**Dual-port 16 Gb Fibre Channel host bus adapter (PCIe x8 card)**

**Who and why**
- Data-centre operators who link rack servers to a storage network.
- They change optical modules from the rear aisle, with the server running and without tools.

**Volume and maker**
- 100,000 cards a year.
- We run board assembly and final test, with a tool room. Regular suppliers cover sheet metal, machining, casting, moulding, springs, finishing, cables and catalogue parts.

**Must fit**
- PCIe 3.0 x8 slot: board within 167.65 x 68.90 mm, 1.57 mm thick. Parts at most 14.47 mm above and 2.67 mm below it.
- Standard full-height bracket: 120 mm long below its tab, 18.42 mm wide, 0.86 mm thick. The same board must later accept a low-profile bracket.
- Two SFP+ ports to SFF-8432 and INF-8074i, each opening 14.0 x 8.95 mm.
- Our controller chip: 27 mm square, 2.35 mm high, 7 W.

**Targets**
- Mass without modules: at most 140 g.
- Power: at most 25 W with two 1 W modules, all from the slot.
- Controller below 100 °C in 55 °C air. Server air flows toward the rear, but some slots get almost none.
- A latched module holds against a 90 N pull. Freeing it takes at most 4 N at the catch.
- A module pressed home is pushed back with 11.5 to 22 N.
- Emissions: no open gap over 10 mm between ground contacts around a port.
- Ships fitted in servers: cooling stays in contact with the chip through a 50 g shock.
- Each port shows at the rear whether it runs at 4, 8 or 16 Gb/s.

**Environment**
- 0 to 55 °C, indoors, no sealing against dust or water.

**Design reasoning**

**Fourteen millimetres of height**

The slot standard fixes most of the outline. What I can choose is how to use 14.47 mm above the board and 2.67 mm below it.

The ports come first. A port in thin sheet is 9.7 mm tall over the board, so two stacked would need 19.4 mm. They go side by side, 18 mm apart, which leaves 3 mm between their outer faces. The speed lights stand outside them, one group beside each port. The row is 45.4 mm wide, and the two bracket screws sit beyond its ends. Nothing ties the ports to the bracket, so two screws release it and a low-profile one can take its place.

The controller sits behind the ports. It may rise 45 K above the air. A plain finned block of 51.5 x 60 mm with 8.3 mm fins has about 200 cm² of fin face. In still air between close fins I can count on perhaps 5 W/m²K, so 7 W would mean 70 K. The card needs its own fan.

A fan on top of the fins doesn't fit. Chip and pad take 2.65 mm and leave 11.82 mm. The fan stack is 9.4 mm tall and the sink's base 2.3 mm, so the fins would be 0.1 mm high. I sink the fan into a round pocket in the fins instead: 2.65 + 2.0 of pocket floor + 9.4 = 14.05 mm.

**Getting 7 W out around a fan**

The pocket costs fin area. With cross cuts and spring seats, about 72 cm² of fin face remains. At an assumed 40 W/m²K in forced air that is 24 K. The pad, 20 x 20 x 0.3 mm at 3 W/mK, adds about 2 K. Spreading heat through the 2 mm floor to the pocket's rim adds about 2 K more. That leaves room under 45 K, but the film figure needs a test.

The sink is 6063 aluminium, about 9.6 cm³ and 26 g. In copper it would be 86 g and take a 110 g card to 170 g, past the 140 g limit. It is extruded with twenty fins at 2.65 mm pitch, sawn, milled in one set-up, tumbled and anodised. Four cross cuts let air escape sideways as well as along the fins.

Four bought brass push pins hold it. Each carries a 0.5 mm wire spring, compressed from 8.7 to 5.25 mm, which gives about 6 N. The cooler weighs about 39 g, so 50 g of shock pulls with 19 N against 24 N of clamping. Rigid screws would have to be set by torque over a solder-mounted chip; the springs set the force themselves and take up height tolerance.

The impeller is 41 mm across in a 43.6 mm pocket, on a bought 12 V, 1.1 W motor. Impeller and fan base are moulded in glass-filled PBT. Seven blades, none overlapping its neighbour seen along the axis, let a simple mould open.

**Holding a module, and letting it go**

Each port shell is nickel silver strip, 0.25 mm thick, from progressive dies. I could fold roof, walls and floor from one blank, but the legs that enter the board come down in the plane of the walls, just where the floor's bend would run. So the floor is its own piece. It laps over both walls and snaps onto four clasps lanced from them. Eighteen press-fit legs hold the shell, so it goes on after reflow, when the connector's joints can still be inspected.

The floor carries the latch, a tongue rooted 13.5 mm behind the mouth, 9 mm wide at its root and 5 mm at its front. Its catch stands 0.52 mm over the floor and must drop 1.17 mm to clear the module's 0.65 mm post. As a cantilever that takes about 3 N. The bracket's sill stops it after 1.45 mm, at about 480 MPa against a yield of 585. The board is cut back under each mouth to give the tongue room.

In a 90 N pull the two strips beside the catch window, 0.7 x 0.25 mm each, carry 257 MPa.

The kick-out spring could be arms folded from the shell. At 16 N, a leaf of this span in 0.25 mm nickel silver would see about 750 MPa and yield. I use a separate leaf of hard 301 stainless, 0.2 mm thick, which works at about 1,200 of 1,500 MPa.

**Closing the port electrically**

A 16 Gb/s line has its strongest content near 7 GHz, where a quarter wave is 10.7 mm; hence the 10 mm limit. A phosphor bronze collar, 0.05 mm thick, is spot-welded around each mouth. Its thirteen fingers press on all four sides of the bracket window. The widest gap left there is the latch's way, 7.4 mm.

The bracket is 0.86 mm steel from a progressive die, brushed and nickel plated. Two ears under the board carry M3 threads in drawn collars, since bare sheet would hold under two turns. Nineteen hexagonal vents, 4.15 mm across flats, let the air out; the webs between them are 0.95 mm, no thinner than the sheet.

**Three speeds, seen from the aisle**

One colour-changing lamp a port would ask the technician to remember a code. Three lamps show the speed by position. Upright lamp housings would need their own soldering step, so I keep flat LEDs on the board and turn their light with a moulded polycarbonate pipe of three rods. A white nylon hood covers each pipe. Both are heat-staked under the board.

**The board and what is bought**

The board is low-loss FR4, with the x8 edge and its 20° bevel. Controller, module connectors, fan header and plug, fan motor, push pins and screws are bought. The small soldered parts are left to the circuit layout, within the same heights.

**Order of assembly**

1. Reflow controller, connectors and fan header onto the board.
2. Snap floors to shells, weld the collars on, spring the kick-out leaves in from below, and press the ports over their connectors.
3. Set and stake the light pipes, then the hoods.
4. Build the cooler: motor into base, base into sink, impeller, springs and pins, pad. Push its pins home and plug in the lead.
5. Slide the bracket over mouths and lamp tips, and drive two M3 x 4 screws.

**Check against the brief**

- Board outline and bracket: met, at the standard sizes.
- Height above: met, 14.05 mm at the impeller hub; only the bracket is taller.
- Depth below: met at nominal sizes, 2.43 mm at the bracket screws' tips; the push pins reach 2.3 mm. ISO 7045 lets an M3 x 4 be 4.24 mm long, which uses up the 2.67 mm, and a thin board takes it past. The screws must be ordered at 4.0 mm at most.
- Low-profile bracket: the board allows it; that bracket is still to be drawn.
- Port opening: met, 14.0 x 8.95 mm.
- Mass: about 110 g by estimate, 30 g under the limit; to be weighed once the circuit layout fixes the small soldered parts.
- Power: an estimated 12 W plus two 1 W modules is 14 W, with no extra cable; to be measured.
- Controller temperature: to be tested, above all in a slot without server air.
- 90 N pull: to be tested. The strips beside the catch window see 257 of 585 MPa; the bar ahead of the window, the clasps and the legs' grip in the board need the test.
- Release: about 3 N by calculation; to be tested.
- Kick-out: an estimated 16 N pressed home; to be tested. Latched, it falls to about 12 N, close to the 11.5 N limit.
- Module change: no tool needed, as the module's own release frees the latch. Doing it with the server running takes inrush limiting on each port's supply, which the circuit layout must add.
- Ground gaps: met around the bracket window, 7.4 mm at the latch, and along both walls, where the first legs stand 8.3 mm behind the bracket and the others follow at most 10 mm apart. The usual leg pattern would start 13.3 mm back on one wall, so that wall has one leg more. Missed under the port: the slots beside the tongue run 13.5 mm back from the mouth. Before release they need a grounded cover beneath them, clear of the tongue's drop, which the model still lacks. How it meets ground at the board and at a bracket that comes off, past the collar's lower fingers, has to be worked out; emissions are to be tested with it.
- Shock: 24 N against 19 N as a static sum; to be tested.
- Speed display: three lamp positions a port; met once the circuit layout adds the six LEDs. Light leaking between rods through their tie bars is to be tested.

The weak spots are my own trades, and both stay open. The ports sit last in the air stream and have no heat sinks, so in 55 °C air the modules must be of the 85 °C grade. The buyer has to be asked whether operators will accept that, and a 1 W module's temperature measured without server air. The latch relies on the bracket as its stop, so modules shouldn't be worked with the bracket off. The grounded cover still to be drawn should also stop the tongue before it bends for good.

design.py (build123d, millimetres) builds the pieces and their assembly, and ends with product, the parts list, where each made piece names the folder of its shop programs. Its other words: bodies: what moves as one, the first standing still; joins: how the copies of a body hold; joints: a tree, each at 0 in the pose drawn; flexible: thin and springy; stops: copies that meet at the end of a range; cables: drawn only; order: each copy with the way it comes from, and how far; show: about six seconds of the product at work; stands: false if it is held, hung or bolted down; mounted: what a wall, door or bench holds; set: formed after fitting; part_of: the larger machine; limbs: a latch, tab or flap that bends as part of its piece; yearly: how many are made in a year; spec: the ratings, loads, sizes and flows of such a product; tools: tool points with their payload. Part 1 of 2:

FILE: design.py
"""Dual-port 16 Gb Fibre Channel host bus adapter: a low-profile PCIe x8 card with a full-height bracket."""
from math import atan, cos, degrees, radians, sin, tan

from build123d import *

# Card frame: x from the board's top edge to the fingers, y from the bracket end, z = 0 on the component side.

# Board: PCIe low profile, half length, x8 edge
BOARD_L, BOARD_H, BOARD_T = 167.65, 68.9, 1.57
BODY_H, LUG_H = 56.15, 64.4
EAR_LUG_L, GUARD_Y = 15, (33.35, 41.35)
EDGE_Y, KEY_Y, KEY_W, KEY_DEEP, EDGE_CHAMFER = (45, 96.3), 57.15, 1.9, 8.4, 0.5
BEVEL, BEVEL_DEEP = 20, 1.3
TOOLING_D, TOOLING = 3.2, [(4.8, 18), (4.8, 162.5), (52.4, 162.5)]
SCREW_HOLE, SCREWS = 3.2, [(5.7, 7.3), (59.6, 7.3)]
TEST_HOLE, TEST_POINTS = 1, [(10.6, 163.8), (15.7, 163.8), (45, 163.8), (45, 158.9), (28.2, 138.9), (3, 66), (3, 31.8)]
JTAG_HOLES, UART_HOLES = [(13.5, 40.2 - 2.54 * i) for i in range(6)], [(51.5, 32.9 - 2.54 * i) for i in range(2)]
PROBE_HOLE, PROBES = 0.7, [(x, y) for x in (56.7, 58.7) for y in (47, 48.7, 53)] + [(58.7, 50.8), (57.3, 55)]
RELIEF = [(7.1, 0), (7.1, 4, 1), (5.1, 4, 0.5), (5.1, 8, 1)]  # half the room in the board for the lower fingers and the latch tongue

# Bracket: PCIe full height
BRACKET_T, BRACKET_R, BRACKET_L, BRACKET_W = 0.86, 0.45, 120, 18.42
FACE_Y, FACE_LOW, TAB_X = -1.9, -2.9, LUG_H - 100.36
FACE_TOP, FACE_MID, FACE_IN, TIP_X = FACE_LOW + BRACKET_W, FACE_LOW + BRACKET_W / 2, FACE_Y + BRACKET_T, TAB_X + BRACKET_L
BRACKET_BEND = BRACKET_R + BRACKET_T
BRACKET_EDGE = 0.2  # the cut edges are brushed round on both faces
FOOT_W, SHOULDER_X = 10.2, 72.8
TAB_L, TAB_TOP, TAB_LOW, TAB_STEP_X = 11.43, FACE_TOP - 2.54, FACE_TOP - 21.59, -32.6
TAB_SLOT_W, TAB_SLOT_Y, TAB_NOTCH_W, TAB_NOTCH_L, TAB_NOTCH_Z = 4.42, FACE_Y - 5.08, 3, 2.5, 4.6
FLANGE_X, FLANGE_Y, BEND_RELIEF = (-30.3, 62.3), 1.3, 1.1
EAR_W, EAR_Y, COLLAR_H = 8, 11.5, 1  # tapped ears under the board, 3.7 turns of M3
PILOT_D, PILOT_X, MARK_D, MARK_X = 4.8, 71.2, 1.3, -32.8
VENT_AF, VENT_PITCH, VENT_Z = 4.15, 5.1, 6.55  # webs no narrower than the strip is thick
VENT_ROW = VENT_PITCH * cos(radians(30))
VENTS = [(-18.4 + (i + (row == 0) / 2) * VENT_PITCH, VENT_Z + row * VENT_ROW) for row in (-1, 0, 1) for i in range(5)]
VENTS += [(60.5 + i * VENT_PITCH / 2, VENT_Z + row * VENT_ROW) for i, row in ((-1, 0), (1, 0), (0, -1), (0, 1))]
WINDOW_GAP, LAMP_HOLE = 0.25, 2.1  # the window's gap to the collar's band
STOP_W, STOP_Z = 5.5, -0.7  # a dip in the window's sill, on which the latch tongue stops

# Ports: SFP+ cage (SFF-8432) and connector; their own y runs from the mouth
PORT_X, MOUTH_Y = (41.5, 23.5), -4.3
CAGE_W, CAGE_H, CAGE_L, CAGE_T, CAGE_R, STANDOFF = 14, 8.95, 48.8, 0.25, 0.25, 0.25
CAGE_BEND, CAGE_TOP = CAGE_R + CAGE_T, STANDOFF + CAGE_H + 2 * CAGE_T
WALL_X, WALL_LOW, WALL_END, REAR_Y = (CAGE_W + CAGE_T) / 2, STANDOFF + CAGE_BEND, CAGE_L - CAGE_BEND, CAGE_L - CAGE_T / 2
WING_X, WING_L = 3, 8  # at the mouth the walls turn in under the module
FLOOR_L, LAP_Y, LAP_TOP, LAP_X = 34, (WING_L + 0.2, 30), 4.5, WALL_X + CAGE_T  # behind them the floor laps over both walls
REAR_LAP_L, REAR_LAP_TOP = 2.5, 5.8  # the rear wall wraps both corners
LEG_HOLE, GROUND_HOLE = 1.05, 0.95  # SFP+ host pattern, without the three floor pins
GROUND_LEGS = [(REAR_Y - back, GROUND_HOLE) for back in (4.6, 9.6, 14.3)]
SIDE_LEGS = {side: [(REAR_Y - back, LEG_HOLE) for back in backs] + GROUND_LEGS
             for side, backs in ((-1, (7.1, 17.1, 27.1, 37.1)), (1, (2.1, 12.1, 22.1, 32.1, 37.1)))}  # the last is added to the pattern, to ground that wall near the bracket
REAR_LEGS = [(x, GROUND_HOLE) for x in (-4.8, 0, 4.8)]
LEG_OVER, LEG_UNDER, LEG_BEAM = 0.12, 0.25, 0.27  # eye-of-needle legs: over the hole at the belly, under it at neck and nose
LEG_BELLY, LEG_NOSE, LEG_L, LEG_TIP, LEG_SHOULDER, LEG_ROOM = (0.6, 1), 1.8, 2.4, 0.4, 1.8, 2.8
LAP_WINDOW_X, LAP_WINDOW_Z = 6.4, 1.6
CLASP_Y, CLASP_Z, CLASP_W, CLASP_L, CLASP_RISE = (11, 27), 2.2, 2, 1.5, 12  # lanced from the walls, they lock the floor's laps
CLASP_PLAY = 0.1  # in the laps' windows
CAGE_EDGE = 0.1  # the mouth and the roof's holes are brushed round, as far as the strip allows
ROOF_HOLE = 2
ROOF_HOLES = [(x, 12.2 + 4.4 * row) for row in range(8) for x in ((-4, 4) if row % 2 else (0,))]
TONGUE_W, TONGUE_ROOT_W, TONGUE_L, TONGUE_GAP = 5, 9, 13.5, 0.5
RAMP_Y, RAMP_L, RAMP_ANGLE, LIP_L, LIP_ANGLE = 7.2, 5.9, 6, 1.5, 30  # the catch stands 0.5 over the floor, and follows a lifted module
CATCH_Y, CATCH_W, CATCH_L = 2.25, 3.6, 3.8  # takes the SFP post of 2.65 x 2.6 x 0.65, which comes to 2.5 behind the mouth
# Kick-out spring (INF-8074i: 11.5 to 22 N): the module's rear presses it to y = 47.5 with 16 N (1220 MPa), and lies latched with 12 N
EJECTOR_Y, EJECTOR_Z, EJECTOR_W, EJECTOR_T, EJECTOR_R = 46.3, 7.45, 3.7, 0.2, 1
EJECTOR_KNEE, EJECTOR_ANGLE, EJECTOR_SHOULDER, EJECTOR_TIP, EJECTOR_TAB, EJECTOR_SLOT = 3.5, 22, 6.65, 7.65, 2, (0.35, 2.15)
MODULE_CARD_Z = 2.75  # INF-8074i: the middle of the module's card over its underside, which rests on the cage's floor
SOCKET, SOCKET_Y, SOCKET_SLOT, SOCKET_SLOT_Z = (11.2, 9.2, 5.4), 38.4, (9.4, 6, 1.3), STANDOFF + CAGE_T + MODULE_CARD_Z  # SFF-8071 connector
SOCKET_PEG, SOCKET_PEGS = 1.55, [(x, REAR_Y - 6.2) for x in (-4.8, 4.8)]
BAND_T, BAND_L, SLIT_Y = 0.05, 0.7, 1.5
FINGER_ROOT, FINGER_CREST, FINGER_END, FINGER_ANGLE = 0.8, 5.6, 7.3, 10.5  # the window presses them 0.2, to 350 MPa; elastic to 0.37
FINGER_TIP, FINGER_R, FINGER_GAP = 0.25, 0.5, 0.3  # the tip lands on the cage as the finger is pressed
TOP_FINGERS, SIDE_FINGERS, TOP_SPAN, SIDE_SPAN = 5, 3, 13, 7.8
LOW_FINGER = (3.7, 6.5)  # one each side of the latch

# Light guides
GUIDE_X, LAMP_Z, LED_Y = (52.7, 12.3), (5, 8, 11), (7, 12, 17)  # the LEDs lie under the hoods
ROD_D, ROD_BEND, ROD_FOOT, TIE_D, TIE_Z = 1.5, 2.5, 1.1, 1.1, 2
LENS_D, LENS_Y = 1.6, FACE_Y - 0.7
HOOD_Y, HOOD_W, HOOD_H, HOOD_WALL, HOOD_FOOT = (2, 21.7), 3.15, 12.8, 0.75, (5, 1.3)
PIPE_PEG, PIPE_PEGS = 1.1, [(0, 9.5), (0, 14.5)]
HOOD_PEG, HOOD_PEGS = 1.2, [(x, y) for x in (-1.7, 1.7) for y in (12.7, 19.8)]
PEG_PLAY, PEG_HEAD = 0.15, (1.75, 0.5)  # heat-staked heads under the board, in peg diameters
DRAFT, SHUT_OFF = 0.6, 3.5
HOOD_FRONT = Plane((0, HOOD_Y[0]), z_dir=(0, -1, tan(radians(SHUT_OFF))))  # the open end leans back

# Cooler; its own origin is the fan's axis
COOLER = (27.8, 98)
CHIP_W, CHIP_H, LID_W, PAD_W, PAD_T = 27, 2.35, 24, 20, 0.3  # the pad keeps clear of the fan screws
SINK_W, SINK_L, SINK_H, SINK_BASE, SINK_Z = 51.5, 60, 10.6, 2.3, CHIP_H + PAD_T
FINS, FIN_PITCH, FIN_ROOT, FIN_TIP = 20, 2.65, 1, 0.7  # tips as thick as the extrusion die needs
FIN_X = [(i - (FINS - 1) / 2) * FIN_PITCH for i in range(FINS)]
CUT_W, CUT_PITCH = 2.5, 13.25
CUT_Y = [(i - 1.5) * CUT_PITCH for i in range(4)]
POCKET_R, POCKET_FLOOR = 21.8, 2
SEAT_X = [(FIN_X[i] + FIN_X[i + 1]) / 2 for i in (13, 15, 16)]
PINS, PIN_HOLE = [(x, y) for x in (-15.5, 15.5) for y in (-24.5, 24.5)], 3.2
PIN_HEAD, PIN_TOP, PIN_D, PIN_NECK = (6.2, 1.3), 11.5, 2.9, (3.7, 2)
BARB_D, BARB_L, PIN_BORE, PIN_SLIT = 3.8, 2.3, 2.1, (0.8, 11.5)  # hollow, slit crosswise into four barbs
SPRING_D, SPRING_WIRE, SPRING_FREE, SPRING_COILS = 5, 0.5, 8.7, 3.5  # 6 N each
SPRING_Z = SINK_Z + SINK_BASE
SPRING_L = PIN_TOP - PIN_HEAD[1] - SPRING_Z

# Fan; its own z runs from the pocket floor
FAN_Z = SINK_Z + POCKET_FLOOR
BASE_D, BASE_T, LEG_R, LEG_ANGLE, LOBE_D, LOBE_H, LOBE_BORE, FAN_SCREW = 19, 1.3, 15, 18, 6.6, 2.3, 4, 1.6
FAN_SCREWS = [(LEG_R * cos(radians(LEG_ANGLE + a)), LEG_R * sin(radians(LEG_ANGLE + a))) for a in (0, 120, 240)]
ARM_ANGLE, ARM_R, ARM_W, ARM_LIP = 200, 19.5, 5, 1
KEEPER_L, KEEPER_GAP, WIRE_D = 2, 1.5, 0.8  # the keeper holds the wires on the pocket's floor
CHANNEL_END = ARM_R - KEEPER_L - KEEPER_GAP
BOSS_D, BOSS_H, TUBE_D, SHAFT_D, GLUE_PLAY = 7, 3.8, 4.6, 2, 0.06
DRIVER_D, DRIVER_T, STATOR_D, STATOR_TOP = 19, 0.8, 14, 6.6
CUP_D, CUP_LOW, CUP_WALL = 17.8, 2.9, 1.5
HUB_D, HUB_TOP, HUB_WALL, HUB_RECESS = 20, 9.4, 1.1, (17.4, 0.1)
BLADES, BLADE_R, BLADE_T, BLADE_PHASE = 7, 20.5, 1.15, 7
BLADE_ROOT, BLADE_TIP, BLADE_Z, CAMBER = (-11, -48), (0, -31.5), (8.55, 4), 0.5  # leading edge, trailing edge

# Fan lead: 1.25 mm wire-to-board header; contacts left out
HEADER_AT, HEADER, HEADER_WALL, HEADER_PITCH, HEADER_HOLE, PLUG_TOP = (5.4, 25.4), (6.8, 3.2, 4.2), 0.5, 1.25, 0.5, 5.7
HEADER_PINS, HEADER_LATCH_Z = [(i - 1.5) * HEADER_PITCH for i in range(4)], 2.4

LIFT = -TAB_LOW
UP = (Align.CENTER, Align.CENTER, Align.MIN)
DOWN = (Align.CENTER, Align.CENTER, Align.MAX)
INWARD = (Align.MAX, Align.CENTER, Align.MIN)


def outline(corners):
    """A polygon; a corner's third number is its radius."""
    clockwise = sum(a[0] * b[1] - a[1] * b[0] for a, b in zip(corners, corners[1:] + corners[:1])) < 0
    with BuildSketch(mode=Mode.PRIVATE) as shape:
        Polygon(*[c[:2] for c in corners[::-1 if clockwise else 1]], align=None)
        for x, y, radius in (c for c in corners if len(c) == 3):
            fillet(shape.vertices().sort_by_distance((x, y, 0))[0], radius)
    return shape.sketch


def strip(path, thickness, radius):
    """The section of bent sheet, from its middle line and inside radius."""
    with BuildSketch(mode=Mode.PRIVATE) as section:
        with BuildLine():
            FilletPolyline(*path, radius=radius + thickness / 2)
        trace(line_width=thickness)
    return section.sketch


def span(a0, a1, b0, b1):
    return [(a0, b0), (a1, b0), (a1, b1), (a0, b1)]


def mirrored(half, about=0):
    """An outline from the corners of its right half."""
    return [(about + side * a, *rest) for side in (1, -1) for a, *rest in half[::side]]


def prism(section, axis, start, end, mode=Mode.ADD):
    """Extrudes a section drawn in (y, z), (x, z) or (x, y) along the third axis."""
    plane = {"x": Plane.YZ.offset(start), "y": Plane.XZ.offset(-start), "z": Plane.XY.offset(start)}[axis]
    extrude(plane * section, amount=abs(end - start), dir=Vector(**{axis.upper(): end - start}).normalized(), mode=mode)


def polar(r, angle, z=0):
    return Vector(r * cos(radians(angle)), r * sin(radians(angle)), z)


# ---------------------------------------------------------------- board
def board_holes():
    """Mechanical holes, as (x, y, diameter), in the card frame."""
    holes = [(*at, TOOLING_D) for at in TOOLING] + [(COOLER[0] + x, COOLER[1] + y, PIN_HOLE) for x, y in PINS]
    return holes + [(g + x, y, d + PEG_PLAY) for g in GUIDE_X for d, pegs in ((PIPE_PEG, PIPE_PEGS), (HOOD_PEG, HOOD_PEGS)) for x, y in pegs]


CAGE_PINS = [(side * WALL_X, y, d) for side, legs in SIDE_LEGS.items() for y, d in legs] + [(x, REAR_Y, d) for x, d in REAR_LEGS]


def board_outline():
    c, key, slot = EDGE_CHAMFER, KEY_W / 2, (EDGE_Y[0] - GUARD_Y[1]) / 2
    reliefs = [p for x in sorted(PORT_X) for p in mirrored(RELIEF, x)[::-1]]
    with BuildSketch() as plan:
        add(outline([(0, 0), *reliefs, (LUG_H, 0), (LUG_H, EAR_LUG_L), (BODY_H, EAR_LUG_L, 1), (BODY_H, GUARD_Y[0], 1), (LUG_H, GUARD_Y[0]),
                     (LUG_H, GUARD_Y[1]), (BODY_H + slot, GUARD_Y[1]), (BODY_H + slot, EDGE_Y[0]), (BOARD_H - c, EDGE_Y[0]), (BOARD_H, EDGE_Y[0] + c),
                     (BOARD_H, KEY_Y - key - c), (BOARD_H - c, KEY_Y - key), (BOARD_H - KEY_DEEP + key, KEY_Y - key),
                     (BOARD_H - KEY_DEEP + key, KEY_Y + key), (BOARD_H - c, KEY_Y + key), (BOARD_H, KEY_Y + key + c),
                     (BOARD_H, EDGE_Y[1] - c), (BOARD_H - c, EDGE_Y[1]), (BODY_H, EDGE_Y[1], 0.5), (BODY_H, BOARD_L), (0, BOARD_L)]))
        for x, y, r in ((BODY_H + slot, EDGE_Y[0] - slot, slot), (BOARD_H - KEY_DEEP + key, KEY_Y, key)):
            with Locations((x, y)):
                Circle(r, mode=Mode.SUBTRACT)
    return plan.sketch


def make_board():
    holes = board_holes() + [(*at, SCREW_HOLE) for at in SCREWS] + [(*at, TEST_HOLE) for at in TEST_POINTS + JTAG_HOLES + UART_HOLES]
    holes += [(p + x, MOUTH_Y + y, d) for p in PORT_X for x, y, d in CAGE_PINS + [(*at, SOCKET_PEG) for at in SOCKET_PEGS]]
    holes += [(HEADER_AT[0] + x, HEADER_AT[1], HEADER_HOLE) for x in HEADER_PINS] + [(*at, PROBE_HOLE) for at in PROBES]
    with BuildPart() as board:
        with BuildSketch():
            add(board_outline())
            for d in {h[2] for h in holes}:
                with Locations(*[h[:2] for h in holes if h[2] == d]):
                    Circle(d / 2, mode=Mode.SUBTRACT)
        extrude(amount=BOARD_T)
        for z, way in ((0, 1), (BOARD_T, -1)):  # lead-in of the fingers
            wedge = [(BOARD_H - BEVEL_DEEP, z), (BOARD_H, z), (BOARD_H, z + way * BEVEL_DEEP * tan(radians(BEVEL)))]
            prism(outline(wedge), "y", *EDGE_Y, Mode.SUBTRACT)
    return board.part


def make_controller():
    with BuildPart() as chip:
        Box(CHIP_W, CHIP_W, CHIP_H - 1, align=UP)
        Box(LID_W, LID_W, CHIP_H, align=UP)
    return chip.part


def make_socket():
    """SFP+ host connector, 20 ways."""
    with BuildPart() as socket:
        with Locations((0, SOCKET_Y + SOCKET[1] / 2)):
            Box(*SOCKET, align=UP)
        with Locations((0, SOCKET_Y + SOCKET_SLOT[1] / 2, SOCKET_SLOT_Z)):
            Box(*SOCKET_SLOT, mode=Mode.SUBTRACT)
        with Locations(*SOCKET_PEGS):
            Cylinder(SOCKET_PEG / 2 - 0.08, 1, align=DOWN)
    return socket.part


def make_header():
    with BuildPart() as header:
        Box(*HEADER, align=UP)
        with Locations((0, 0, 1)):
            Box(HEADER[0] - 2 * HEADER_WALL, HEADER[1] - 2 * HEADER_WALL, HEADER[2], align=UP, mode=Mode.SUBTRACT)
        with Locations((0, -HEADER[1] / 2, HEADER_LATCH_Z)), GridLocations(2 * HEADER_PITCH, 0, 2, 1):  # latch windows
            Box(1.3, 2 * HEADER_WALL, 0.8, mode=Mode.SUBTRACT)
        with Locations(*[(x, 0) for x in HEADER_PINS]):
            Cylinder(0.18, 2.3, align=DOWN)
    return header.part


def make_plug():
    with BuildPart() as plug:
        with Locations((0, 0, 1)):
            Box(HEADER[0] - 2 * HEADER_WALL, HEADER[1] - 2 * HEADER_WALL, PLUG_TOP - 1, align=UP)
        with Locations((0, HEADER_WALL - HEADER[1] / 2, HEADER_LATCH_Z)), GridLocations(2 * HEADER_PITCH, 0, 2, 1):  # latch bumps
            Cylinder(0.35, 1.1, rotation=(0, 90, 0))
        with Locations((0, 0, PLUG_TOP)):
            Box(HEADER[0], HEADER[1] - 0.4, PLUG_TOP - HEADER[2], align=DOWN)
            with Locations(*[(x, 0) for x in HEADER_PINS]):
                Box(0.9, 1.2, 1, align=DOWN, mode=Mode.SUBTRACT)
    return plug.part


# ---------------------------------------------------------------- bracket
EAR_ROOT, FLANGE_ROOT, TAB_ROOT = -BOARD_T + BRACKET_R, FACE_TOP - BRACKET_BEND, TAB_X + BRACKET_R
TAB_END = FACE_IN - TAB_L


def face_corners():
    """The bracket's face in (x, z), up to where its bends begin."""
    step, r, foot = (BRACKET_W - FOOT_W) / 2, BRACKET_T / 2, SHOULDER_X + (BRACKET_W - FOOT_W) / 2
    low, high = EAR_ROOT + r, FLANGE_ROOT - r
    ears = [p for x, _ in SCREWS for a, b in [(x - EAR_W / 2, x + EAR_W / 2)] for p in (
        (a - BEND_RELIEF, FACE_LOW, r), (a - BEND_RELIEF, low, r), (a, low, r - 0.05), (a, EAR_ROOT),
        (b, EAR_ROOT), (b, low, r - 0.05), (b + BEND_RELIEF, low, r), (b + BEND_RELIEF, FACE_LOW, r))]
    a, b = FLANGE_X
    return [(TAB_ROOT, TAB_LOW), (TAB_STEP_X, TAB_LOW, 1), (TAB_STEP_X + FACE_LOW - TAB_LOW, FACE_LOW, 1), *ears,
            (SHOULDER_X, FACE_LOW, 1), (foot, FACE_LOW + step, 1), (TIP_X, FACE_LOW + step, 1.5), (TIP_X, FACE_TOP - step, 1.5),
            (foot, FACE_TOP - step, 1), (SHOULDER_X, FACE_TOP, 1), (b + BEND_RELIEF, FACE_TOP, r), (b + BEND_RELIEF, high, r),
            (b, high, r - 0.05), (b, FLANGE_ROOT), (a, FLANGE_ROOT), (a, high, r - 0.05), (TAB_STEP_X + high - TAB_TOP, high, r),
            (TAB_STEP_X, TAB_TOP, r), (TAB_ROOT, TAB_TOP)]


def tab_corners():
    """The top tab in (y, z) past its bend, with the slot for the chassis screw."""
    root, w, n = FACE_Y - BRACKET_R, TAB_SLOT_W / 2, TAB_NOTCH_W / 2
    return [(root, TAB_TOP), (TAB_END, TAB_TOP, 1.9), (TAB_END, TAB_NOTCH_Z + n, 1), (TAB_END + TAB_NOTCH_L, TAB_NOTCH_Z + n, 1),
            (TAB_END + TAB_NOTCH_L, TAB_NOTCH_Z - n, 1), (TAB_END, TAB_NOTCH_Z - n, 1), (TAB_END, TAB_LOW, 1.9), (TAB_SLOT_Y - w, TAB_LOW, 0.8),
            (TAB_SLOT_Y - w, FACE_LOW + w, w - 0.1), (TAB_SLOT_Y + w, FACE_LOW + w, w - 0.1), (TAB_SLOT_Y + w, TAB_LOW, 0.8), (root, TAB_LOW)]


def flap(a, b, root, end, radius):
    """A flange or ear in (x, y) past its bend."""
    return [(a, root), (a, end, radius), (b, end, radius), (b, root)]


FLAP_Y = FACE_IN + BRACKET_R
FLANGE = flap(*FLANGE_X, FLAP_Y, FLANGE_Y, 1.2)
EARS = [flap(x - EAR_W / 2, x + EAR_W / 2, FLAP_Y, EAR_Y, 2) for x, _ in SCREWS]

WINDOW_X, SILL_Z, LINTEL_Z = CAGE_W / 2 + CAGE_T + BAND_T + WINDOW_GAP, STANDOFF - BAND_T - WINDOW_GAP, CAGE_TOP + BAND_T + WINDOW_GAP
WINDOW_SIDE = [(STOP_W / 2, STOP_Z), (STOP_W / 2 + SILL_Z - STOP_Z, SILL_Z), (WINDOW_X, SILL_Z), (WINDOW_X, LINTEL_Z)]

WINDOWS = [mirrored([(*p, 0.45) for p in WINDOW_SIDE], x) for x in PORT_X]
VENT = [(p.X, p.Y, 0.3) for p in (polar(VENT_AF / 2 / cos(radians(30)), 30 + 60 * k) for k in range(6))]
LAMPS = [(x, z) for x in GUIDE_X for z in LAMP_Z]


def elbow(centre, angle, radius, thickness):
    """The section of a square bend: a quarter ring from that angle on."""
    with BuildSketch(mode=Mode.PRIVATE) as ring:
        with Locations(centre):
            Circle(radius + thickness)
            Circle(radius, mode=Mode.SUBTRACT)
            Rectangle(9, 9, rotation=angle, align=Align.MIN, mode=Mode.INTERSECT)
    return ring.sketch


def cut_edges(faces, thickness):
    """The edges in which the cut faces of a sheet meet its two skins."""
    across = lambda edge: abs(edge.length - thickness) < 0.001
    return [edge for face in faces if any(map(across, face.edges())) for edge in face.edges() if not across(edge)]


def make_bracket():
    t, r = BRACKET_T, BRACKET_R
    with BuildPart() as bracket:
        with BuildSketch(Plane.XZ.offset(-FACE_IN)):
            add(outline(face_corners()))
            add([outline(w) for w in WINDOWS], mode=Mode.SUBTRACT)
            with Locations(*VENTS):
                add(outline(VENT), mode=Mode.SUBTRACT)
            for d, places in ((LAMP_HOLE, LAMPS), (PILOT_D, [(PILOT_X, FACE_MID)]), (MARK_D, [(MARK_X, FACE_MID)])):
                with Locations(*places):
                    Circle(d / 2, mode=Mode.SUBTRACT)
        extrude(amount=t)
        prism(elbow((TAB_ROOT, FACE_Y - r), 90, r, t), "z", TAB_LOW, TAB_TOP)
        prism(outline(tab_corners()), "x", TAB_X - t, TAB_X)
        prism(elbow((FLAP_Y, FLANGE_ROOT), 90, r, t), "x", *FLANGE_X)
        prism(outline(FLANGE), "z", FACE_TOP - t, FACE_TOP)
        for ear in EARS:
            prism(elbow((FLAP_Y, EAR_ROOT), 180, r, t), "x", ear[0][0], ear[-1][0])
            prism(outline(ear), "z", -BOARD_T - t, -BOARD_T)
        fillet(cut_edges(bracket.faces(), t), BRACKET_EDGE)
        with Locations(*[(*at, -BOARD_T) for at in SCREWS]):  # drawn collars, M3
            Cylinder((3 + t) / 2, t + COLLAR_H, align=DOWN)
            Hole(1.5, t + COLLAR_H)
    return bracket.part


# ---------------------------------------------------------------- cage
def leg_corners(at, hole):
    """A press-fit leg with its stand-off shoulder, along its wall and up. Only the belly, where the eye lets it close, is wider than the hole."""
    belly, neck = (hole + LEG_OVER) / 2, (hole - LEG_UNDER) / 2
    return mirrored([(LEG_SHOULDER / 2, WALL_LOW), (LEG_SHOULDER / 2, 0), (neck, 0), *[(belly, -z) for z in LEG_BELLY], (neck, -LEG_NOSE), (LEG_TIP / 2, -LEG_L)], at)


def eye_corners(at, hole):
    """The eye runs from the shoulder into the nose."""
    belly, end = (hole + LEG_OVER) / 2 - LEG_BEAM, CAGE_T / 2
    return mirrored([(end, 0.1), *[(belly, -z) for z in LEG_BELLY], (end, -LEG_NOSE)], at)


def wall_section(corners, legs):
    with BuildSketch(mode=Mode.PRIVATE) as wall:
        add([outline(corners), *[outline(leg_corners(*leg)) for leg in legs]])
        add([outline(eye_corners(*leg)) for leg in legs], mode=Mode.SUBTRACT)
    return wall.sketch


def ejector_y(x):
    """The middle line of the kick-out spring's leg."""
    return EJECTOR_Y + EJECTOR_T / 2 + (x - EJECTOR_KNEE) * tan(radians(EJECTOR_ANGLE))


ROOF_X, WALL_TOP, FLOOR_X, FLOOR_Z = CAGE_W / 2 - CAGE_R, CAGE_TOP - CAGE_BEND, LAP_X - CAGE_T / 2 - CAGE_R, STANDOFF + CAGE_T / 2
SIDE_WALL = [(0, WALL_LOW), (LAP_Y[1] + 0.2, WALL_LOW), (LAP_Y[1] + 0.2, STANDOFF), (WALL_END, STANDOFF), (WALL_END, REAR_LAP_TOP + 0.2),
             (WALL_END + 0.15, REAR_LAP_TOP + 0.2), (WALL_END + 0.15, WALL_TOP), (0, WALL_TOP)]
REAR_WALL = span(-FLOOR_X, FLOOR_X, STANDOFF, WALL_TOP)
SEAT_Y = ejector_y(WALL_X + CAGE_T / 2) + EJECTOR_T / 2 / cos(radians(EJECTOR_ANGLE))
EJECTOR_SEAT = span(SEAT_Y - EJECTOR_SLOT[0], SEAT_Y, EJECTOR_Z - EJECTOR_SLOT[1] / 2, EJECTOR_Z + EJECTOR_SLOT[1] / 2)
CATCH = [(-CATCH_W / 2, CATCH_Y, 0.15), (CATCH_W / 2, CATCH_Y, 0.15), (0, CATCH_Y + CATCH_L, 0.15)]
FLOOR_SIDE = [(TONGUE_W / 2, LAP_Y[0], 0.5), (TONGUE_ROOT_W / 2, LAP_Y[0] + 0.6, 0.5), (TONGUE_ROOT_W / 2, TONGUE_L, 0.2), (TONGUE_ROOT_W / 2 + TONGUE_GAP, TONGUE_L, 0.2),
              (TONGUE_ROOT_W / 2 + TONGUE_GAP, LAP_Y[0]), (FLOOR_X, LAP_Y[0]), (FLOOR_X, LAP_Y[1]), (ROOF_X, LAP_Y[1]), (ROOF_X, FLOOR_L)]
LAP_WINDOWS = [(side, y - LEG_ROOM / 2, y + LEG_ROOM / 2) for side, legs in SIDE_LEGS.items() for y, _ in legs if y < LAP_Y[1]]
CLASPS = [(y - CLASP_W / 2, y + CLASP_W / 2) for y in CLASP_Y]
CLASP_TIP = Vector(WALL_X, CLASP_Z) + polar(CLASP_L, 90 - CLASP_RISE)
CLASP_WINDOWS = [span(a - CLASP_PLAY / 2, b + CLASP_PLAY / 2, CLASP_Z, CLASP_TIP.Y + CLASP_PLAY) for a, b in CLASPS]


def make_cage_floor():
    """Snaps over both walls of the cage, and carries the tongue that catches the module's post."""
    t, r, w = CAGE_T, CAGE_R, TONGUE_W / 2
    crest = Vector(RAMP_Y, FLOOR_Z) - polar(RAMP_L, -RAMP_ANGLE)
    with BuildPart() as floor:
        prism(strip([(RAMP_Y + 0.2, FLOOR_Z), (RAMP_Y, FLOOR_Z), crest, crest - polar(LIP_L, LIP_ANGLE)], t, r), "x", -w, w)
        with BuildSketch(Plane(Pos(0, RAMP_Y, FLOOR_Z) * Rot(-RAMP_ANGLE, 0, 0) * Pos(0, -RAMP_Y))):
            add(outline(CATCH))
        extrude(amount=t, both=True, mode=Mode.SUBTRACT)
        prism(outline(mirrored([(w, RAMP_Y + 0.2), *FLOOR_SIDE])), "z", STANDOFF, STANDOFF + t)
        for side in (-1, 1):
            prism(strip([(side * ROOF_X, FLOOR_Z), (side * LAP_X, FLOOR_Z), (side * LAP_X, LAP_TOP)], t, r), "y", *LAP_Y)
        for side, start, end in LAP_WINDOWS:  # the legs pass here
            prism(outline(span(side * LAP_WINDOW_X, side * CAGE_W, 0, LAP_WINDOW_Z)), "y", start, end, Mode.SUBTRACT)
        for window in CLASP_WINDOWS:
            prism(outline(window), "x", -CAGE_W, CAGE_W, Mode.SUBTRACT)
    return floor.part


def make_cage():
    t, r = CAGE_T, CAGE_R
    with BuildPart() as cage:
        with BuildSketch(Plane.XY.offset(CAGE_TOP)):
            add(outline(span(-ROOF_X, ROOF_X, 0, WALL_END)))
            with Locations(*ROOF_HOLES):
                Circle(ROOF_HOLE / 2, mode=Mode.SUBTRACT)
        extrude(amount=-t)
        prism(elbow((WALL_END, WALL_TOP), 0, r, t), "x", -ROOF_X, ROOF_X)
        prism(wall_section(REAR_WALL, REAR_LEGS), "y", CAGE_L - t, CAGE_L)
        for side, legs in SIDE_LEGS.items():
            prism(elbow((side * ROOF_X, WALL_TOP), 45 - side * 45, r, t), "y", 0, WALL_END)
            prism(wall_section(SIDE_WALL, legs) - outline(EJECTOR_SEAT), "x", side * WALL_X - t / 2, side * WALL_X + t / 2)
            prism(strip([(side * WALL_X, WALL_TOP), (side * WALL_X, FLOOR_Z), (side * WING_X, FLOOR_Z)], t, r), "y", 0, WING_L)
            prism(strip([(side * ROOF_X, REAR_Y), (side * LAP_X, REAR_Y), (side * LAP_X, WALL_END - REAR_LAP_L)], t, r), "z", STANDOFF, REAR_LAP_TOP)
            for ends in CLASPS:  # the lap rides up the slope, and its window drops over the tip
                prism(outline(span(*ends, CLASP_Z, CLASP_Z + CLASP_L)), "x", side * ROOF_X, side * LAP_X, Mode.SUBTRACT)
                prism(strip([(side * WALL_X, CLASP_Z - t), (side * WALL_X, CLASP_Z), (side * CLASP_TIP.X, CLASP_TIP.Y)], t, r), "y", *ends)
        mouth, roof = cage.faces().sort_by(Axis.Y)[0], cage.faces().sort_by(Axis.Z)[-1]
        fillet(cut_edges([mouth], t) + [hole.edge() for hole in roof.inner_wires()], CAGE_EDGE)
    return cage.part


def make_ejector():
    """Kick-out spring: a bowed leaf over the connector, whose tabs slide in slots of the cage's walls."""
    with BuildPart() as leaf:
        for end, width in ((EJECTOR_SHOULDER, EJECTOR_W), (EJECTOR_TIP, EJECTOR_TAB)):
            bow = mirrored([(x, ejector_y(x)) for x in (end, EJECTOR_KNEE)])
            prism(strip(bow, EJECTOR_T, EJECTOR_R), "z", -width / 2, width / 2)
    return leaf.part


def slits(count, start, end):
    """The gaps that part a row into so many fingers."""
    pitch = (end - start + FINGER_GAP) / count
    return [(start + i * pitch - FINGER_GAP, start + i * pitch) for i in range(1, count)]


BAND_X, BAND_TOP, BAND_LOW = CAGE_W / 2 + CAGE_T + BAND_T / 2, CAGE_TOP + BAND_T / 2, STANDOFF - BAND_T / 2
TOP_ROW, SIDE_ROW = (-TOP_SPAN / 2, TOP_SPAN / 2), [(BAND_TOP + BAND_LOW + end) / 2 for end in (-SIDE_SPAN, SIDE_SPAN)]
FINGER = [(0, 0), (FINGER_ROOT, 0), (FINGER_CREST, (FINGER_CREST - FINGER_ROOT) * tan(radians(FINGER_ANGLE))), (FINGER_END, FINGER_TIP)]  # along the cage, off the band


def make_collar():
    """Grounding collar, drawn free: its bowed fingers press on all four sides of the bracket's window."""
    band = mirrored([(LOW_FINGER[0], BAND_LOW), (BAND_X, BAND_LOW), (BAND_X, BAND_TOP)])
    with BuildPart() as collar:
        prism(strip(band, BAND_T, CAGE_BEND), "y", 0, BAND_L)
        prism(strip([(y, BAND_TOP + h) for y, h in FINGER], BAND_T, FINGER_R), "x", *TOP_ROW)
        for side in (-1, 1):
            prism(strip([(side * (BAND_X + h), y) for y, h in FINGER], BAND_T, FINGER_R), "z", *SIDE_ROW)
            prism(strip([(y, BAND_LOW - h) for y, h in FINGER], BAND_T, FINGER_R), "x", *[side * x for x in LOW_FINGER])
        for a, b in slits(TOP_FINGERS, *TOP_ROW):
            prism(outline(span(a, b, SLIT_Y, FINGER_END + 1)), "z", CAGE_TOP, CAGE_TOP + 2, Mode.SUBTRACT)
        for a, b in slits(SIDE_FINGERS, *SIDE_ROW):
            prism(outline(span(SLIT_Y, FINGER_END + 1, a, b)), "x", -CAGE_W, CAGE_W, Mode.SUBTRACT)
    return collar.part


# ---------------------------------------------------------------- light guides
def make_peg(d, staked):
    """A peg through the board, with its staked head or with the straight end that gives it."""
    wide, high = PEG_HEAD
    with BuildPart(mode=Mode.PRIVATE) as peg:
        Cylinder(d / 2, BOARD_T, align=DOWN)
        with Locations((0, 0, -BOARD_T)):
            Cylinder(*((wide * d / 2, high * d) if staked else (d / 2, wide ** 2 * high * d)), align=DOWN)
        chamfer(peg.edges().sort_by(Axis.Z)[0], 0.15)
    return peg.part


def make_light_pipe(staked=True):
    """Three bent rods on a tie bar, each from an LED to a lamp hole."""
    with BuildPart() as pipe:
        for y, z in zip(LED_Y, LAMP_Z):
            with BuildLine(Plane.YZ) as path:
                FilletPolyline((y, ROD_FOOT), (y, z), (0, z), radius=ROD_BEND)
            with BuildSketch(Plane((0, y, ROD_FOOT))):
                Circle(ROD_D / 2)
            sweep(path=path.wire())
            with Locations(Location((0, LENS_Y, z), (-90, 0, 0))):
                Cylinder(LENS_D / 2, HOOD_Y[0] - 0.5 - LENS_Y, align=UP)
        chamfer(pipe.edges().group_by(Axis.Y)[0], 0.3)
        with Locations(Location((0, LED_Y[0], TIE_Z), (-90, 0, 0))):
            Cylinder(TIE_D / 2, LED_Y[-1] - LED_Y[0], align=UP)
        with Locations((0, HOOD_Y[0] + 1, LAMP_Z[0])):
            Cylinder(TIE_D / 2, LAMP_Z[-1] - LAMP_Z[0], align=UP)
        with Locations(*PIPE_PEGS):
            Cylinder(ROD_D / 2, TIE_Z + ROD_D / 2, align=UP)
            add(make_peg(PIPE_PEG, staked))
    return pipe.part


def hood_body(inset=0):
    """The hood's drafted block, or with an inset the room inside it, which is open at the front."""
    lean = HOOD_H * tan(radians(DRAFT))
    w = HOOD_W / 2 + lean - inset
    plan = outline(span(-w, w, HOOD_Y[0] - inset, HOOD_Y[1] - inset))
    return extrude(plan, amount=HOOD_H - inset, taper=DRAFT, mode=Mode.PRIVATE)


def make_hood(staked=True):
    with BuildPart() as hood:
        add(hood_body())
        extrude(outline(span(-HOOD_FOOT[0] / 2, HOOD_FOOT[0] / 2, *HOOD_Y)), amount=HOOD_FOOT[1], taper=DRAFT)
        add(hood_body(HOOD_WALL), mode=Mode.SUBTRACT)
        split(bisect_by=HOOD_FRONT, keep=Keep.BOTTOM)
        with Locations(*HOOD_PEGS):
            add(make_peg(HOOD_PEG, staked))
    return hood.part


# ---------------------------------------------------------------- cooler
def sink_profile():
    """The extruded section in (x, z)."""
    fin = ((FIN_ROOT / 2, SINK_BASE), (FIN_TIP / 2, SINK_H), (-FIN_TIP / 2, SINK_H), (-FIN_ROOT / 2, SINK_BASE))
    return [(-SINK_W / 2, 0), (SINK_W / 2, 0)] + [(x + a, z) for x in FIN_X[::-1] for a, z in fin]


def make_heat_sink():
    with BuildPart() as sink:
        prism(outline(sink_profile()), "y", -SINK_L / 2, SINK_L / 2)
        with BuildSketch(Plane.XY.offset(SINK_BASE)):
            with Locations(*[(0, y) for y in CUT_Y]):  # cross cuts
                Rectangle(SINK_W + 2, CUT_W)
            for side in (-1, 1):  # seats for the springs
                add(outline(span(side * SEAT_X[0], side * SEAT_X[1], -SINK_L / 2, SINK_L / 2)))
                for end in (-1, 1):
                    add(outline(span(side * SEAT_X[1], side * SEAT_X[2], end * CUT_Y[-1], end * SINK_L / 2)))
        extrude(amount=SINK_H, mode=Mode.SUBTRACT)
        with Locations((0, 0, POCKET_FLOOR)):
            Cylinder(POCKET_R, SINK_H, align=UP, mode=Mode.SUBTRACT)
        with Locations(*PINS):
            Hole(PIN_HOLE / 2)
        with Locations(*FAN_SCREWS):
            Hole(FAN_SCREW / 2)
    return sink.part


PAD = [(*p, 1.5) for p in span(-PAD_W / 2, PAD_W / 2, -PAD_W / 2, PAD_W / 2)]


def make_thermal_pad():
    with BuildPart() as pad:
        extrude(outline(PAD), amount=PAD_T)
    return pad.part


def make_push_pin():
    head, neck, catch = PIN_TOP - PIN_HEAD[1], PIN_TOP - PIN_HEAD[1] - PIN_NECK[1], -BOARD_T
    with BuildPart() as pin:
        with BuildSketch(Plane.XZ):
            add(outline([(0, PIN_TOP), (PIN_HEAD[0] / 2, PIN_TOP, 0.2), (PIN_HEAD[0] / 2, head), (PIN_NECK[0] / 2, head), (PIN_NECK[0] / 2, neck),
                         (PIN_D / 2, neck), (PIN_D / 2, catch), (BARB_D / 2, catch), (BARB_D / 2, catch - 0.3), (PIN_BORE / 2 + 0.3, catch - BARB_L),
                         (PIN_BORE / 2, catch - BARB_L), (PIN_BORE / 2, neck), (0, neck)]))
        revolve(axis=Axis.Z)
        with Locations((0, 0, catch - BARB_L)), PolarLocations(0, 2, angular_range=180):
            Box(PIN_SLIT[0], BARB_D, PIN_SLIT[1], align=UP, mode=Mode.SUBTRACT)
    return pin.part


def make_spring():
    with BuildPart() as spring:
        Cylinder(SPRING_D / 2, SPRING_L, align=UP)
        Hole(SPRING_D / 2 - SPRING_WIRE)
    return spring.part


def make_screw(d, length, head_d, head_h):
    """ISO 7045 pan head screw."""
    with BuildPart() as screw:
        Cylinder(head_d / 2, head_h, align=UP)
        fillet(screw.edges().sort_by(Axis.Z)[-1], head_h / 2)
        Cylinder(d / 2, length, align=DOWN)
        chamfer(screw.edges().sort_by(Axis.Z)[0], d / 8)
        with BuildSketch(Plane.XY.offset(head_h)):
            Rectangle(d, d / 4)
            Rectangle(d / 4, d)
        extrude(amount=-head_h * 0.6, mode=Mode.SUBTRACT)
    return screw.part

# ---------------------------------------------------------------- fan
def make_fan_base():
    with BuildPart() as base:
        with BuildSketch():
            Circle(BASE_D / 2)
            with PolarLocations(LEG_R / 2, 3, LEG_ANGLE):
                Rectangle(LEG_R, LOBE_D - 1)
            Rectangle(CHANNEL_END, ARM_W, rotation=ARM_ANGLE, align=(Align.MIN, Align.CENTER))
        extrude(amount=BASE_T)
        with Locations(Rot(0, 0, ARM_ANGLE)):
            for side, end in ((-1, CHANNEL_END), (1, ARM_R)):  # lips of the lead's channel; the longer carries the keeper
                with Locations((end, side * (ARM_W - ARM_LIP) / 2)):
                    Box(end - HUB_D / 2 - 0.5, ARM_LIP, LOBE_H, align=INWARD)
            with Locations((ARM_R, 0)):
                Box(KEEPER_L, ARM_W, LOBE_H, align=INWARD)
                Box(KEEPER_L, ARM_W - 2 * ARM_LIP, WIRE_D, align=INWARD, mode=Mode.SUBTRACT)
        with Locations(*FAN_SCREWS):
            Cone(LOBE_D / 2, LOBE_D / 2 - 0.1, LOBE_H, align=UP)
            Hole(FAN_SCREW / 2 + 0.2)
            with Locations((0, 0, BASE_T)):
                Cone(LOBE_BORE / 2, LOBE_BORE / 2 + 0.05, LOBE_H - BASE_T, align=UP, mode=Mode.SUBTRACT)
        Cone(BOSS_D / 2, BOSS_D / 2 - 0.1, BOSS_H, align=UP)
        Hole((TUBE_D + GLUE_PLAY) / 2)
    return base.part


def make_stator():
    """The motor's fixed part: driver board, wound stack and bearing tube."""
    with BuildPart() as stator:
        with BuildSketch(Plane.XZ):
            boss, driver = BOSS_D / 2 + 0.2, BASE_T + DRIVER_T
            add(outline([(SHAFT_D / 2 + 0.02, 0.3), (TUBE_D / 2, 0.3), (TUBE_D / 2, BOSS_H + 0.2), (boss, BOSS_H + 0.2), (boss, BASE_T), (DRIVER_D / 2, BASE_T),
                         (DRIVER_D / 2, driver), (STATOR_D / 2, driver), (STATOR_D / 2, STATOR_TOP), (SHAFT_D / 2 + 0.02, STATOR_TOP)]))
        revolve(axis=Axis.Z)
    return stator.part


def make_rotor():
    """The motor's moving part: steel cup with its magnet ring, and shaft."""
    top, r = HUB_TOP - HUB_WALL, CUP_D / 2
    with BuildPart() as rotor:
        with BuildSketch(Plane.XZ):
            add(outline([(0, 0.6), (SHAFT_D / 2, 0.6), (SHAFT_D / 2, STATOR_TOP + 0.05), (2, STATOR_TOP + 0.05), (2, top - 0.6), (r - CUP_WALL, top - 0.6),
                         (r - CUP_WALL, CUP_LOW), (r, CUP_LOW), (r, top, 0.8), (0, top)]))
        revolve(axis=Axis.Z)
    return rotor.part


def blade_line(f, inner, outer):
    """Two points of the blade's middle surface, at the share f of its chord, near these radii."""
    z = BLADE_Z[0] + (BLADE_Z[1] - BLADE_Z[0]) * f + 4 * CAMBER * f * (1 - f)
    root, tip = (polar(r, a + (b - a) * f, z) for r, (a, b) in ((HUB_D / 2, BLADE_ROOT), (BLADE_R, BLADE_TIP)))
    return [root + (tip - root) * ((r - HUB_D / 2) / (BLADE_R - HUB_D / 2)) for r in (inner, outer)]


CHORD = (-0.06, 0.3, 0.7, 1.06)


def make_blade():
    half = Vector(0, 0, BLADE_T / 2)
    lead, trail = (blade_line(f, HUB_D / 2 - 0.6, BLADE_R + 1) for f in (0, 1))
    with BuildPart() as blade:
        lines = [blade_line(f, HUB_D / 2 - 1, BLADE_R + 2) for f in CHORD]
        loft([Face(Wire.make_polygon([a - half, b - half, b + half, a + half])) for a, b in lines])
        with BuildSketch():  # swept plan form
            with BuildLine():
                a, b, c, d = [(p.X, p.Y) for p in lead + trail[::-1]]
                SagittaArc(a, b, -0.6)
                RadiusArc(b, c, BLADE_R / 2)
                SagittaArc(c, d, 0.3)
                RadiusArc(d, a, -HUB_D / 2)
            make_face()
            Circle(BLADE_R, mode=Mode.INTERSECT)
        extrude(amount=HUB_TOP, mode=Mode.INTERSECT)
    return blade.part


def make_impeller():
    r, bore, lean = HUB_D / 2, (CUP_D + GLUE_PLAY) / 2, (HUB_TOP - CUP_LOW) * tan(radians(DRAFT))
    recess, floor = HUB_RECESS[0] / 2, HUB_TOP - HUB_RECESS[1]
    with BuildPart() as impeller:
        with BuildSketch(Plane.XZ):
            add(outline([(0, floor), (recess, floor), (recess, HUB_TOP), (r, HUB_TOP, 0.6), (r + lean, CUP_LOW), (bore + 0.3, CUP_LOW),
                         (bore, CUP_LOW + 0.6), (bore, HUB_TOP - HUB_WALL, 0.5), (0, HUB_TOP - HUB_WALL)]))
        revolve(axis=Axis.Z)
        with PolarLocations(0, BLADES, BLADE_PHASE):
            add(make_blade())
    return impeller.part


def card(x=0, y=0, z=0):
    """A point of the card frame in the product."""
    return [x, y, z + LIFT]


def cooler(x=0, y=0, z=0):
    return card(COOLER[0] + x, COOLER[1] + y, z)


if __name__ == "__main__":
    socket, cage, floor, collar, ejector = make_socket(), make_cage(), make_cage_floor(), make_collar(), make_ejector()
    pipe, hood = make_light_pipe(), make_hood()
    pin, spring, screw, fan_screw = make_push_pin(), make_spring(), make_screw(3, 4, 5.6, 2.4), make_screw(FAN_SCREW, 3, 3.2, 1.3)
    assembly = Compound(children=[
        Location(card(z=-BOARD_T)) * make_board(),  # Board-1
        Location(cooler()) * make_controller(),  # Controller-1
        *[Location(card(x, MOUTH_Y)) * socket for x in PORT_X],  # SFP connector
        Location(card(*HEADER_AT)) * make_header(),  # Fan header-1
        *[Location(card(x, MOUTH_Y)) * cage for x in PORT_X],  # Cage
        *[Location(card(x, MOUTH_Y)) * floor for x in PORT_X],  # Cage floor
        *[Location(card(x, MOUTH_Y)) * collar for x in PORT_X],  # EMI spring collar
        *[Location(card(x, MOUTH_Y, EJECTOR_Z)) * ejector for x in PORT_X],  # Kick-out spring
        *[Location(card(x)) * pipe for x in GUIDE_X],  # Light pipe
        *[Location(card(x)) * hood for x in GUIDE_X],  # Light pipe hood
        Location(card()) * make_bracket(),  # Bracket-1
        *[Location(card(x, y)) * screw for x, y in SCREWS],  # Bracket screw, thread lock
        Location(cooler(z=CHIP_H)) * make_thermal_pad(),  # Thermal pad-1
        Location(cooler(z=SINK_Z)) * make_heat_sink(),  # Heat sink-1
        *[Location(cooler(x, y, SPRING_Z)) * spring for x, y in PINS],  # Pin spring
        *[Location(cooler(x, y)) * pin for x, y in PINS],  # Push pin
        Location(cooler(z=FAN_Z)) * make_fan_base(),  # Fan base-1
        *[Location(cooler(x, y, FAN_Z + BASE_T)) * fan_screw for x, y in FAN_SCREWS],  # Fan screw, thread lock
        Location(cooler(z=FAN_Z)) * make_stator(),  # Fan motor stator-1
        Location(cooler(z=FAN_Z)) * make_rotor(),  # Fan motor rotor-1
        Location(cooler(z=FAN_Z)) * make_impeller(),  # Impeller-1
        Location(card(*HEADER_AT)) * make_plug(),  # Fan plug-1
    ])

# One motor in two pieces; its bearing and retaining ring are inside it.
MOTOR = "fan motor 12 V 1.1 W, brushless, 5500 rpm, tacho lead, for a 41 mm impeller: 7 CFM 40 Pa"
PORTS, ABOVE = (1, 2), [0, 0, 1]
STOP_Y = FACE_Y - MOUTH_Y
LATCH_SWING = round(degrees(atan((STANDOFF + (RAMP_Y - STOP_Y) * tan(radians(RAMP_ANGLE)) - STOP_Z) / (TONGUE_L - STOP_Y))), 1)
CHANNEL_X = (FIN_X[1] + FIN_X[2]) / 2
BETWEEN_FINS = [(cooler(CHANNEL_X, -8.5, 6.5), [0, -1, 0.5]), (cooler(CHANNEL_X, -17, 11.3), [0, -1, 0.2]), (cooler(CHANNEL_X, -SINK_L / 2 - 1, 12), [0, -1, 0])]
TO_PLUG = [(card(12, 63, 9), [1, -0.3, -0.2]), (card(16.7, 56.5, 8), [0, -1, 0]), (card(13, 43.5, 8.5), [-0.4, -1, 0.1]), (card(7.8, 30.6, 10), [-0.35, -1, 0])]


def wire(i, colour):
    """One of the fan's three wires, at the motor and at the plug; between them it lies on the middle line of the sleeve."""
    arm = ((DRIVER_D / 2, BASE_T), (CHANNEL_END - 0.3, BASE_T), (ARM_R - KEEPER_L + 0.3, 0), (ARM_R, 0))
    way = [(cooler(*polar(r, ARM_ANGLE, FAN_Z + z + WIRE_D / 2) + polar((i - 1) * 0.9, ARM_ANGLE + 90)), list(polar(1, ARM_ANGLE))) for r, z in arm]
    way += [*BETWEEN_FINS, *TO_PLUG, (card(HEADER_AT[0] + HEADER_PINS[2 - i], HEADER_AT[1], PLUG_TOP - 1), [0, 0, -1])]
    return {"d": WIRE_D, "finish": f"{colour} plastic", "through": [["card", *p] for p in way]}


product = {
    "name": "Dual-port 16 Gb Fibre Channel host bus adapter, PCIe x8 card",
    "yearly": 100000,
    "pieces": {
        "Board": {"folder": "board", "material": "FR4", "finish": "green"},  # low-loss laminate
        "Controller": {"bought": "Fibre Channel controller chip, lidded BGA-676 27 x 27, 7 W", "material": "copper and laminate", "finish": "nickel", "grams": 6},
        "SFP connector": {"bought": "SFP+ host connector, 20 ways, 0.8 pitch", "material": "LCP", "finish": "black plastic", "grams": 0.8},
        "Fan header": {"bought": "wire-to-board header, 4 ways, 1.25 pitch, upright", "material": "PA66", "finish": "#e6dfc8 plastic", "grams": 0.1},
        "Fan plug": {"bought": "wire-to-board crimp plug, 4 ways, 1.25 pitch", "material": "PA66", "finish": "white plastic", "grams": 0.1},
        "Cage": {"folder": "cage", "material": "nickel silver", "finish": "nickel"},  # C77000 hard, yield 585 MPa
        "Cage floor": {"folder": "cage_floor", "material": "nickel silver", "finish": "nickel"},  # C77000 hard
        "EMI spring collar": {"folder": "collar", "material": "phosphor bronze", "finish": "nickel", "flexible": True},  # C52100 spring temper, yield 700 MPa
        "Kick-out spring": {"folder": "ejector", "material": "stainless spring steel 301", "finish": "steel", "flexible": True},  # temper C1700, yield 1500 MPa
        "Light pipe": {"folder": "light_pipe", "material": "PC", "finish": "clear", "set": True},
        "Light pipe hood": {"folder": "hood", "material": "PA6 V0", "finish": "white plastic", "set": True},
        "Bracket": {"folder": "bracket", "material": "steel DC01", "finish": "nickel",
                    "threads": [{"male": False, "d": 3, "pitch": 0.5, "from": [x, y, -BOARD_T], "to": [x, y, -BOARD_T - BRACKET_T - COLLAR_H]} for x, y in SCREWS]},
        "Bracket screw, thread lock": {"bought": "ISO7045 M3x4"},
        "Thermal pad": {"folder": "thermal_pad", "material": "silicone", "finish": "grey rubber"},  # ceramic-filled, 3 W/mK
        "Heat sink": {"folder": "heat_sink", "material": "aluminium 6063-T6", "finish": "aluminium",
                      "threads": [{"male": False, "d": FAN_SCREW, "pitch": 0.35, "from": [x, y, POCKET_FLOOR], "to": [x, y, 0]} for x, y in FAN_SCREWS]},
        "Pin spring": {"folder": "spring", "material": "stainless steel 304", "finish": "steel"},  # spring-hard wire
        "Push pin": {"bought": "heat sink push pin, brass, split barb, for a 3.2 hole", "material": "brass", "finish": "brass", "grams": 0.7, "flexible": True},
        "Fan base": {"folder": "fan_base", "material": "PBT-GF30 V0", "finish": "black plastic"},
        "Fan screw, thread lock": {"bought": "ISO7045 M1.6x3"},
        "Fan motor stator": {"bought": MOTOR, "material": "steel and copper", "finish": "#6b7a2e plastic", "grams": 4},
        "Fan motor rotor": {"bought": MOTOR, "material": "steel", "finish": "steel", "grams": 3},
        "Impeller": {"folder": "impeller", "material": "PBT-GF30 V0", "finish": "black plastic"},
    },
    "bodies": {"card": ["Board-1"], "rotor": ["Fan motor rotor-1", "Impeller-1"]},
    "joins": [
        ["Controller-1", "Board-1", "solder"], ["Fan header-1", "Board-1", "solder"], ["Fan plug-1", "Fan header-1", "snap"],
        *[[f"SFP connector-{i}", "Board-1", "solder"] for i in PORTS],
        *[[f"Cage-{i}", "Board-1", "press"] for i in PORTS],
        *[[f"{piece}-{i}", "Board-1", "stake"] for piece in ("Light pipe", "Light pipe hood") for i in PORTS],
        *[[f"EMI spring collar-{i}", f"Cage-{i}", "weld"] for i in PORTS],  # laser spots through the band, both pieces plated before
        *[[f"{piece}-{i}", f"Cage-{i}", "snap"] for piece in ("Cage floor", "Kick-out spring") for i in PORTS],
        ["Thermal pad-1", "Heat sink-1", "glue"],  # it sticks by its own tack, and the springs clamp it
        *[[f"Push pin-{i}", "Board-1", "snap"] for i in range(1, 5)],
        ["Fan motor stator-1", "Fan base-1", "glue"], ["Impeller-1", "Fan motor rotor-1", "glue"],
    ],
    "joints": [{"name": "fan", "type": "hinge", "on": "card", "moves": "rotor", "at": cooler(z=FAN_Z), "axis": ABOVE}],
    "limbs": [{"name": f"latch {i}", "of": f"Cage floor-{i}", "box": [[-TONGUE_ROOT_W / 2 - 0.2, -1, -1], [TONGUE_ROOT_W / 2 + 0.2, TONGUE_L, 2]],
               "at": card(x, MOUTH_Y + TONGUE_L, FLOOR_Z), "axis": [1, 0, 0], "range": [0, LATCH_SWING]} for i, x in zip(PORTS, PORT_X)],
    "stops": [{"joint": f"latch {i}", "at": LATCH_SWING, "between": [f"latch {i}", "Bracket-1"]} for i in PORTS],
    "cables": [*[wire(i, colour) for i, colour in enumerate(("black", "red", "white"))],
               *[{"d": d, "finish": "black rubber", "through": [["card", *p] for p in way]}  # one sleeve, which lies on edge between the fins
                 for d, way in ((1.6, BETWEEN_FINS), (2, BETWEEN_FINS[-1:] + TO_PLUG))]],
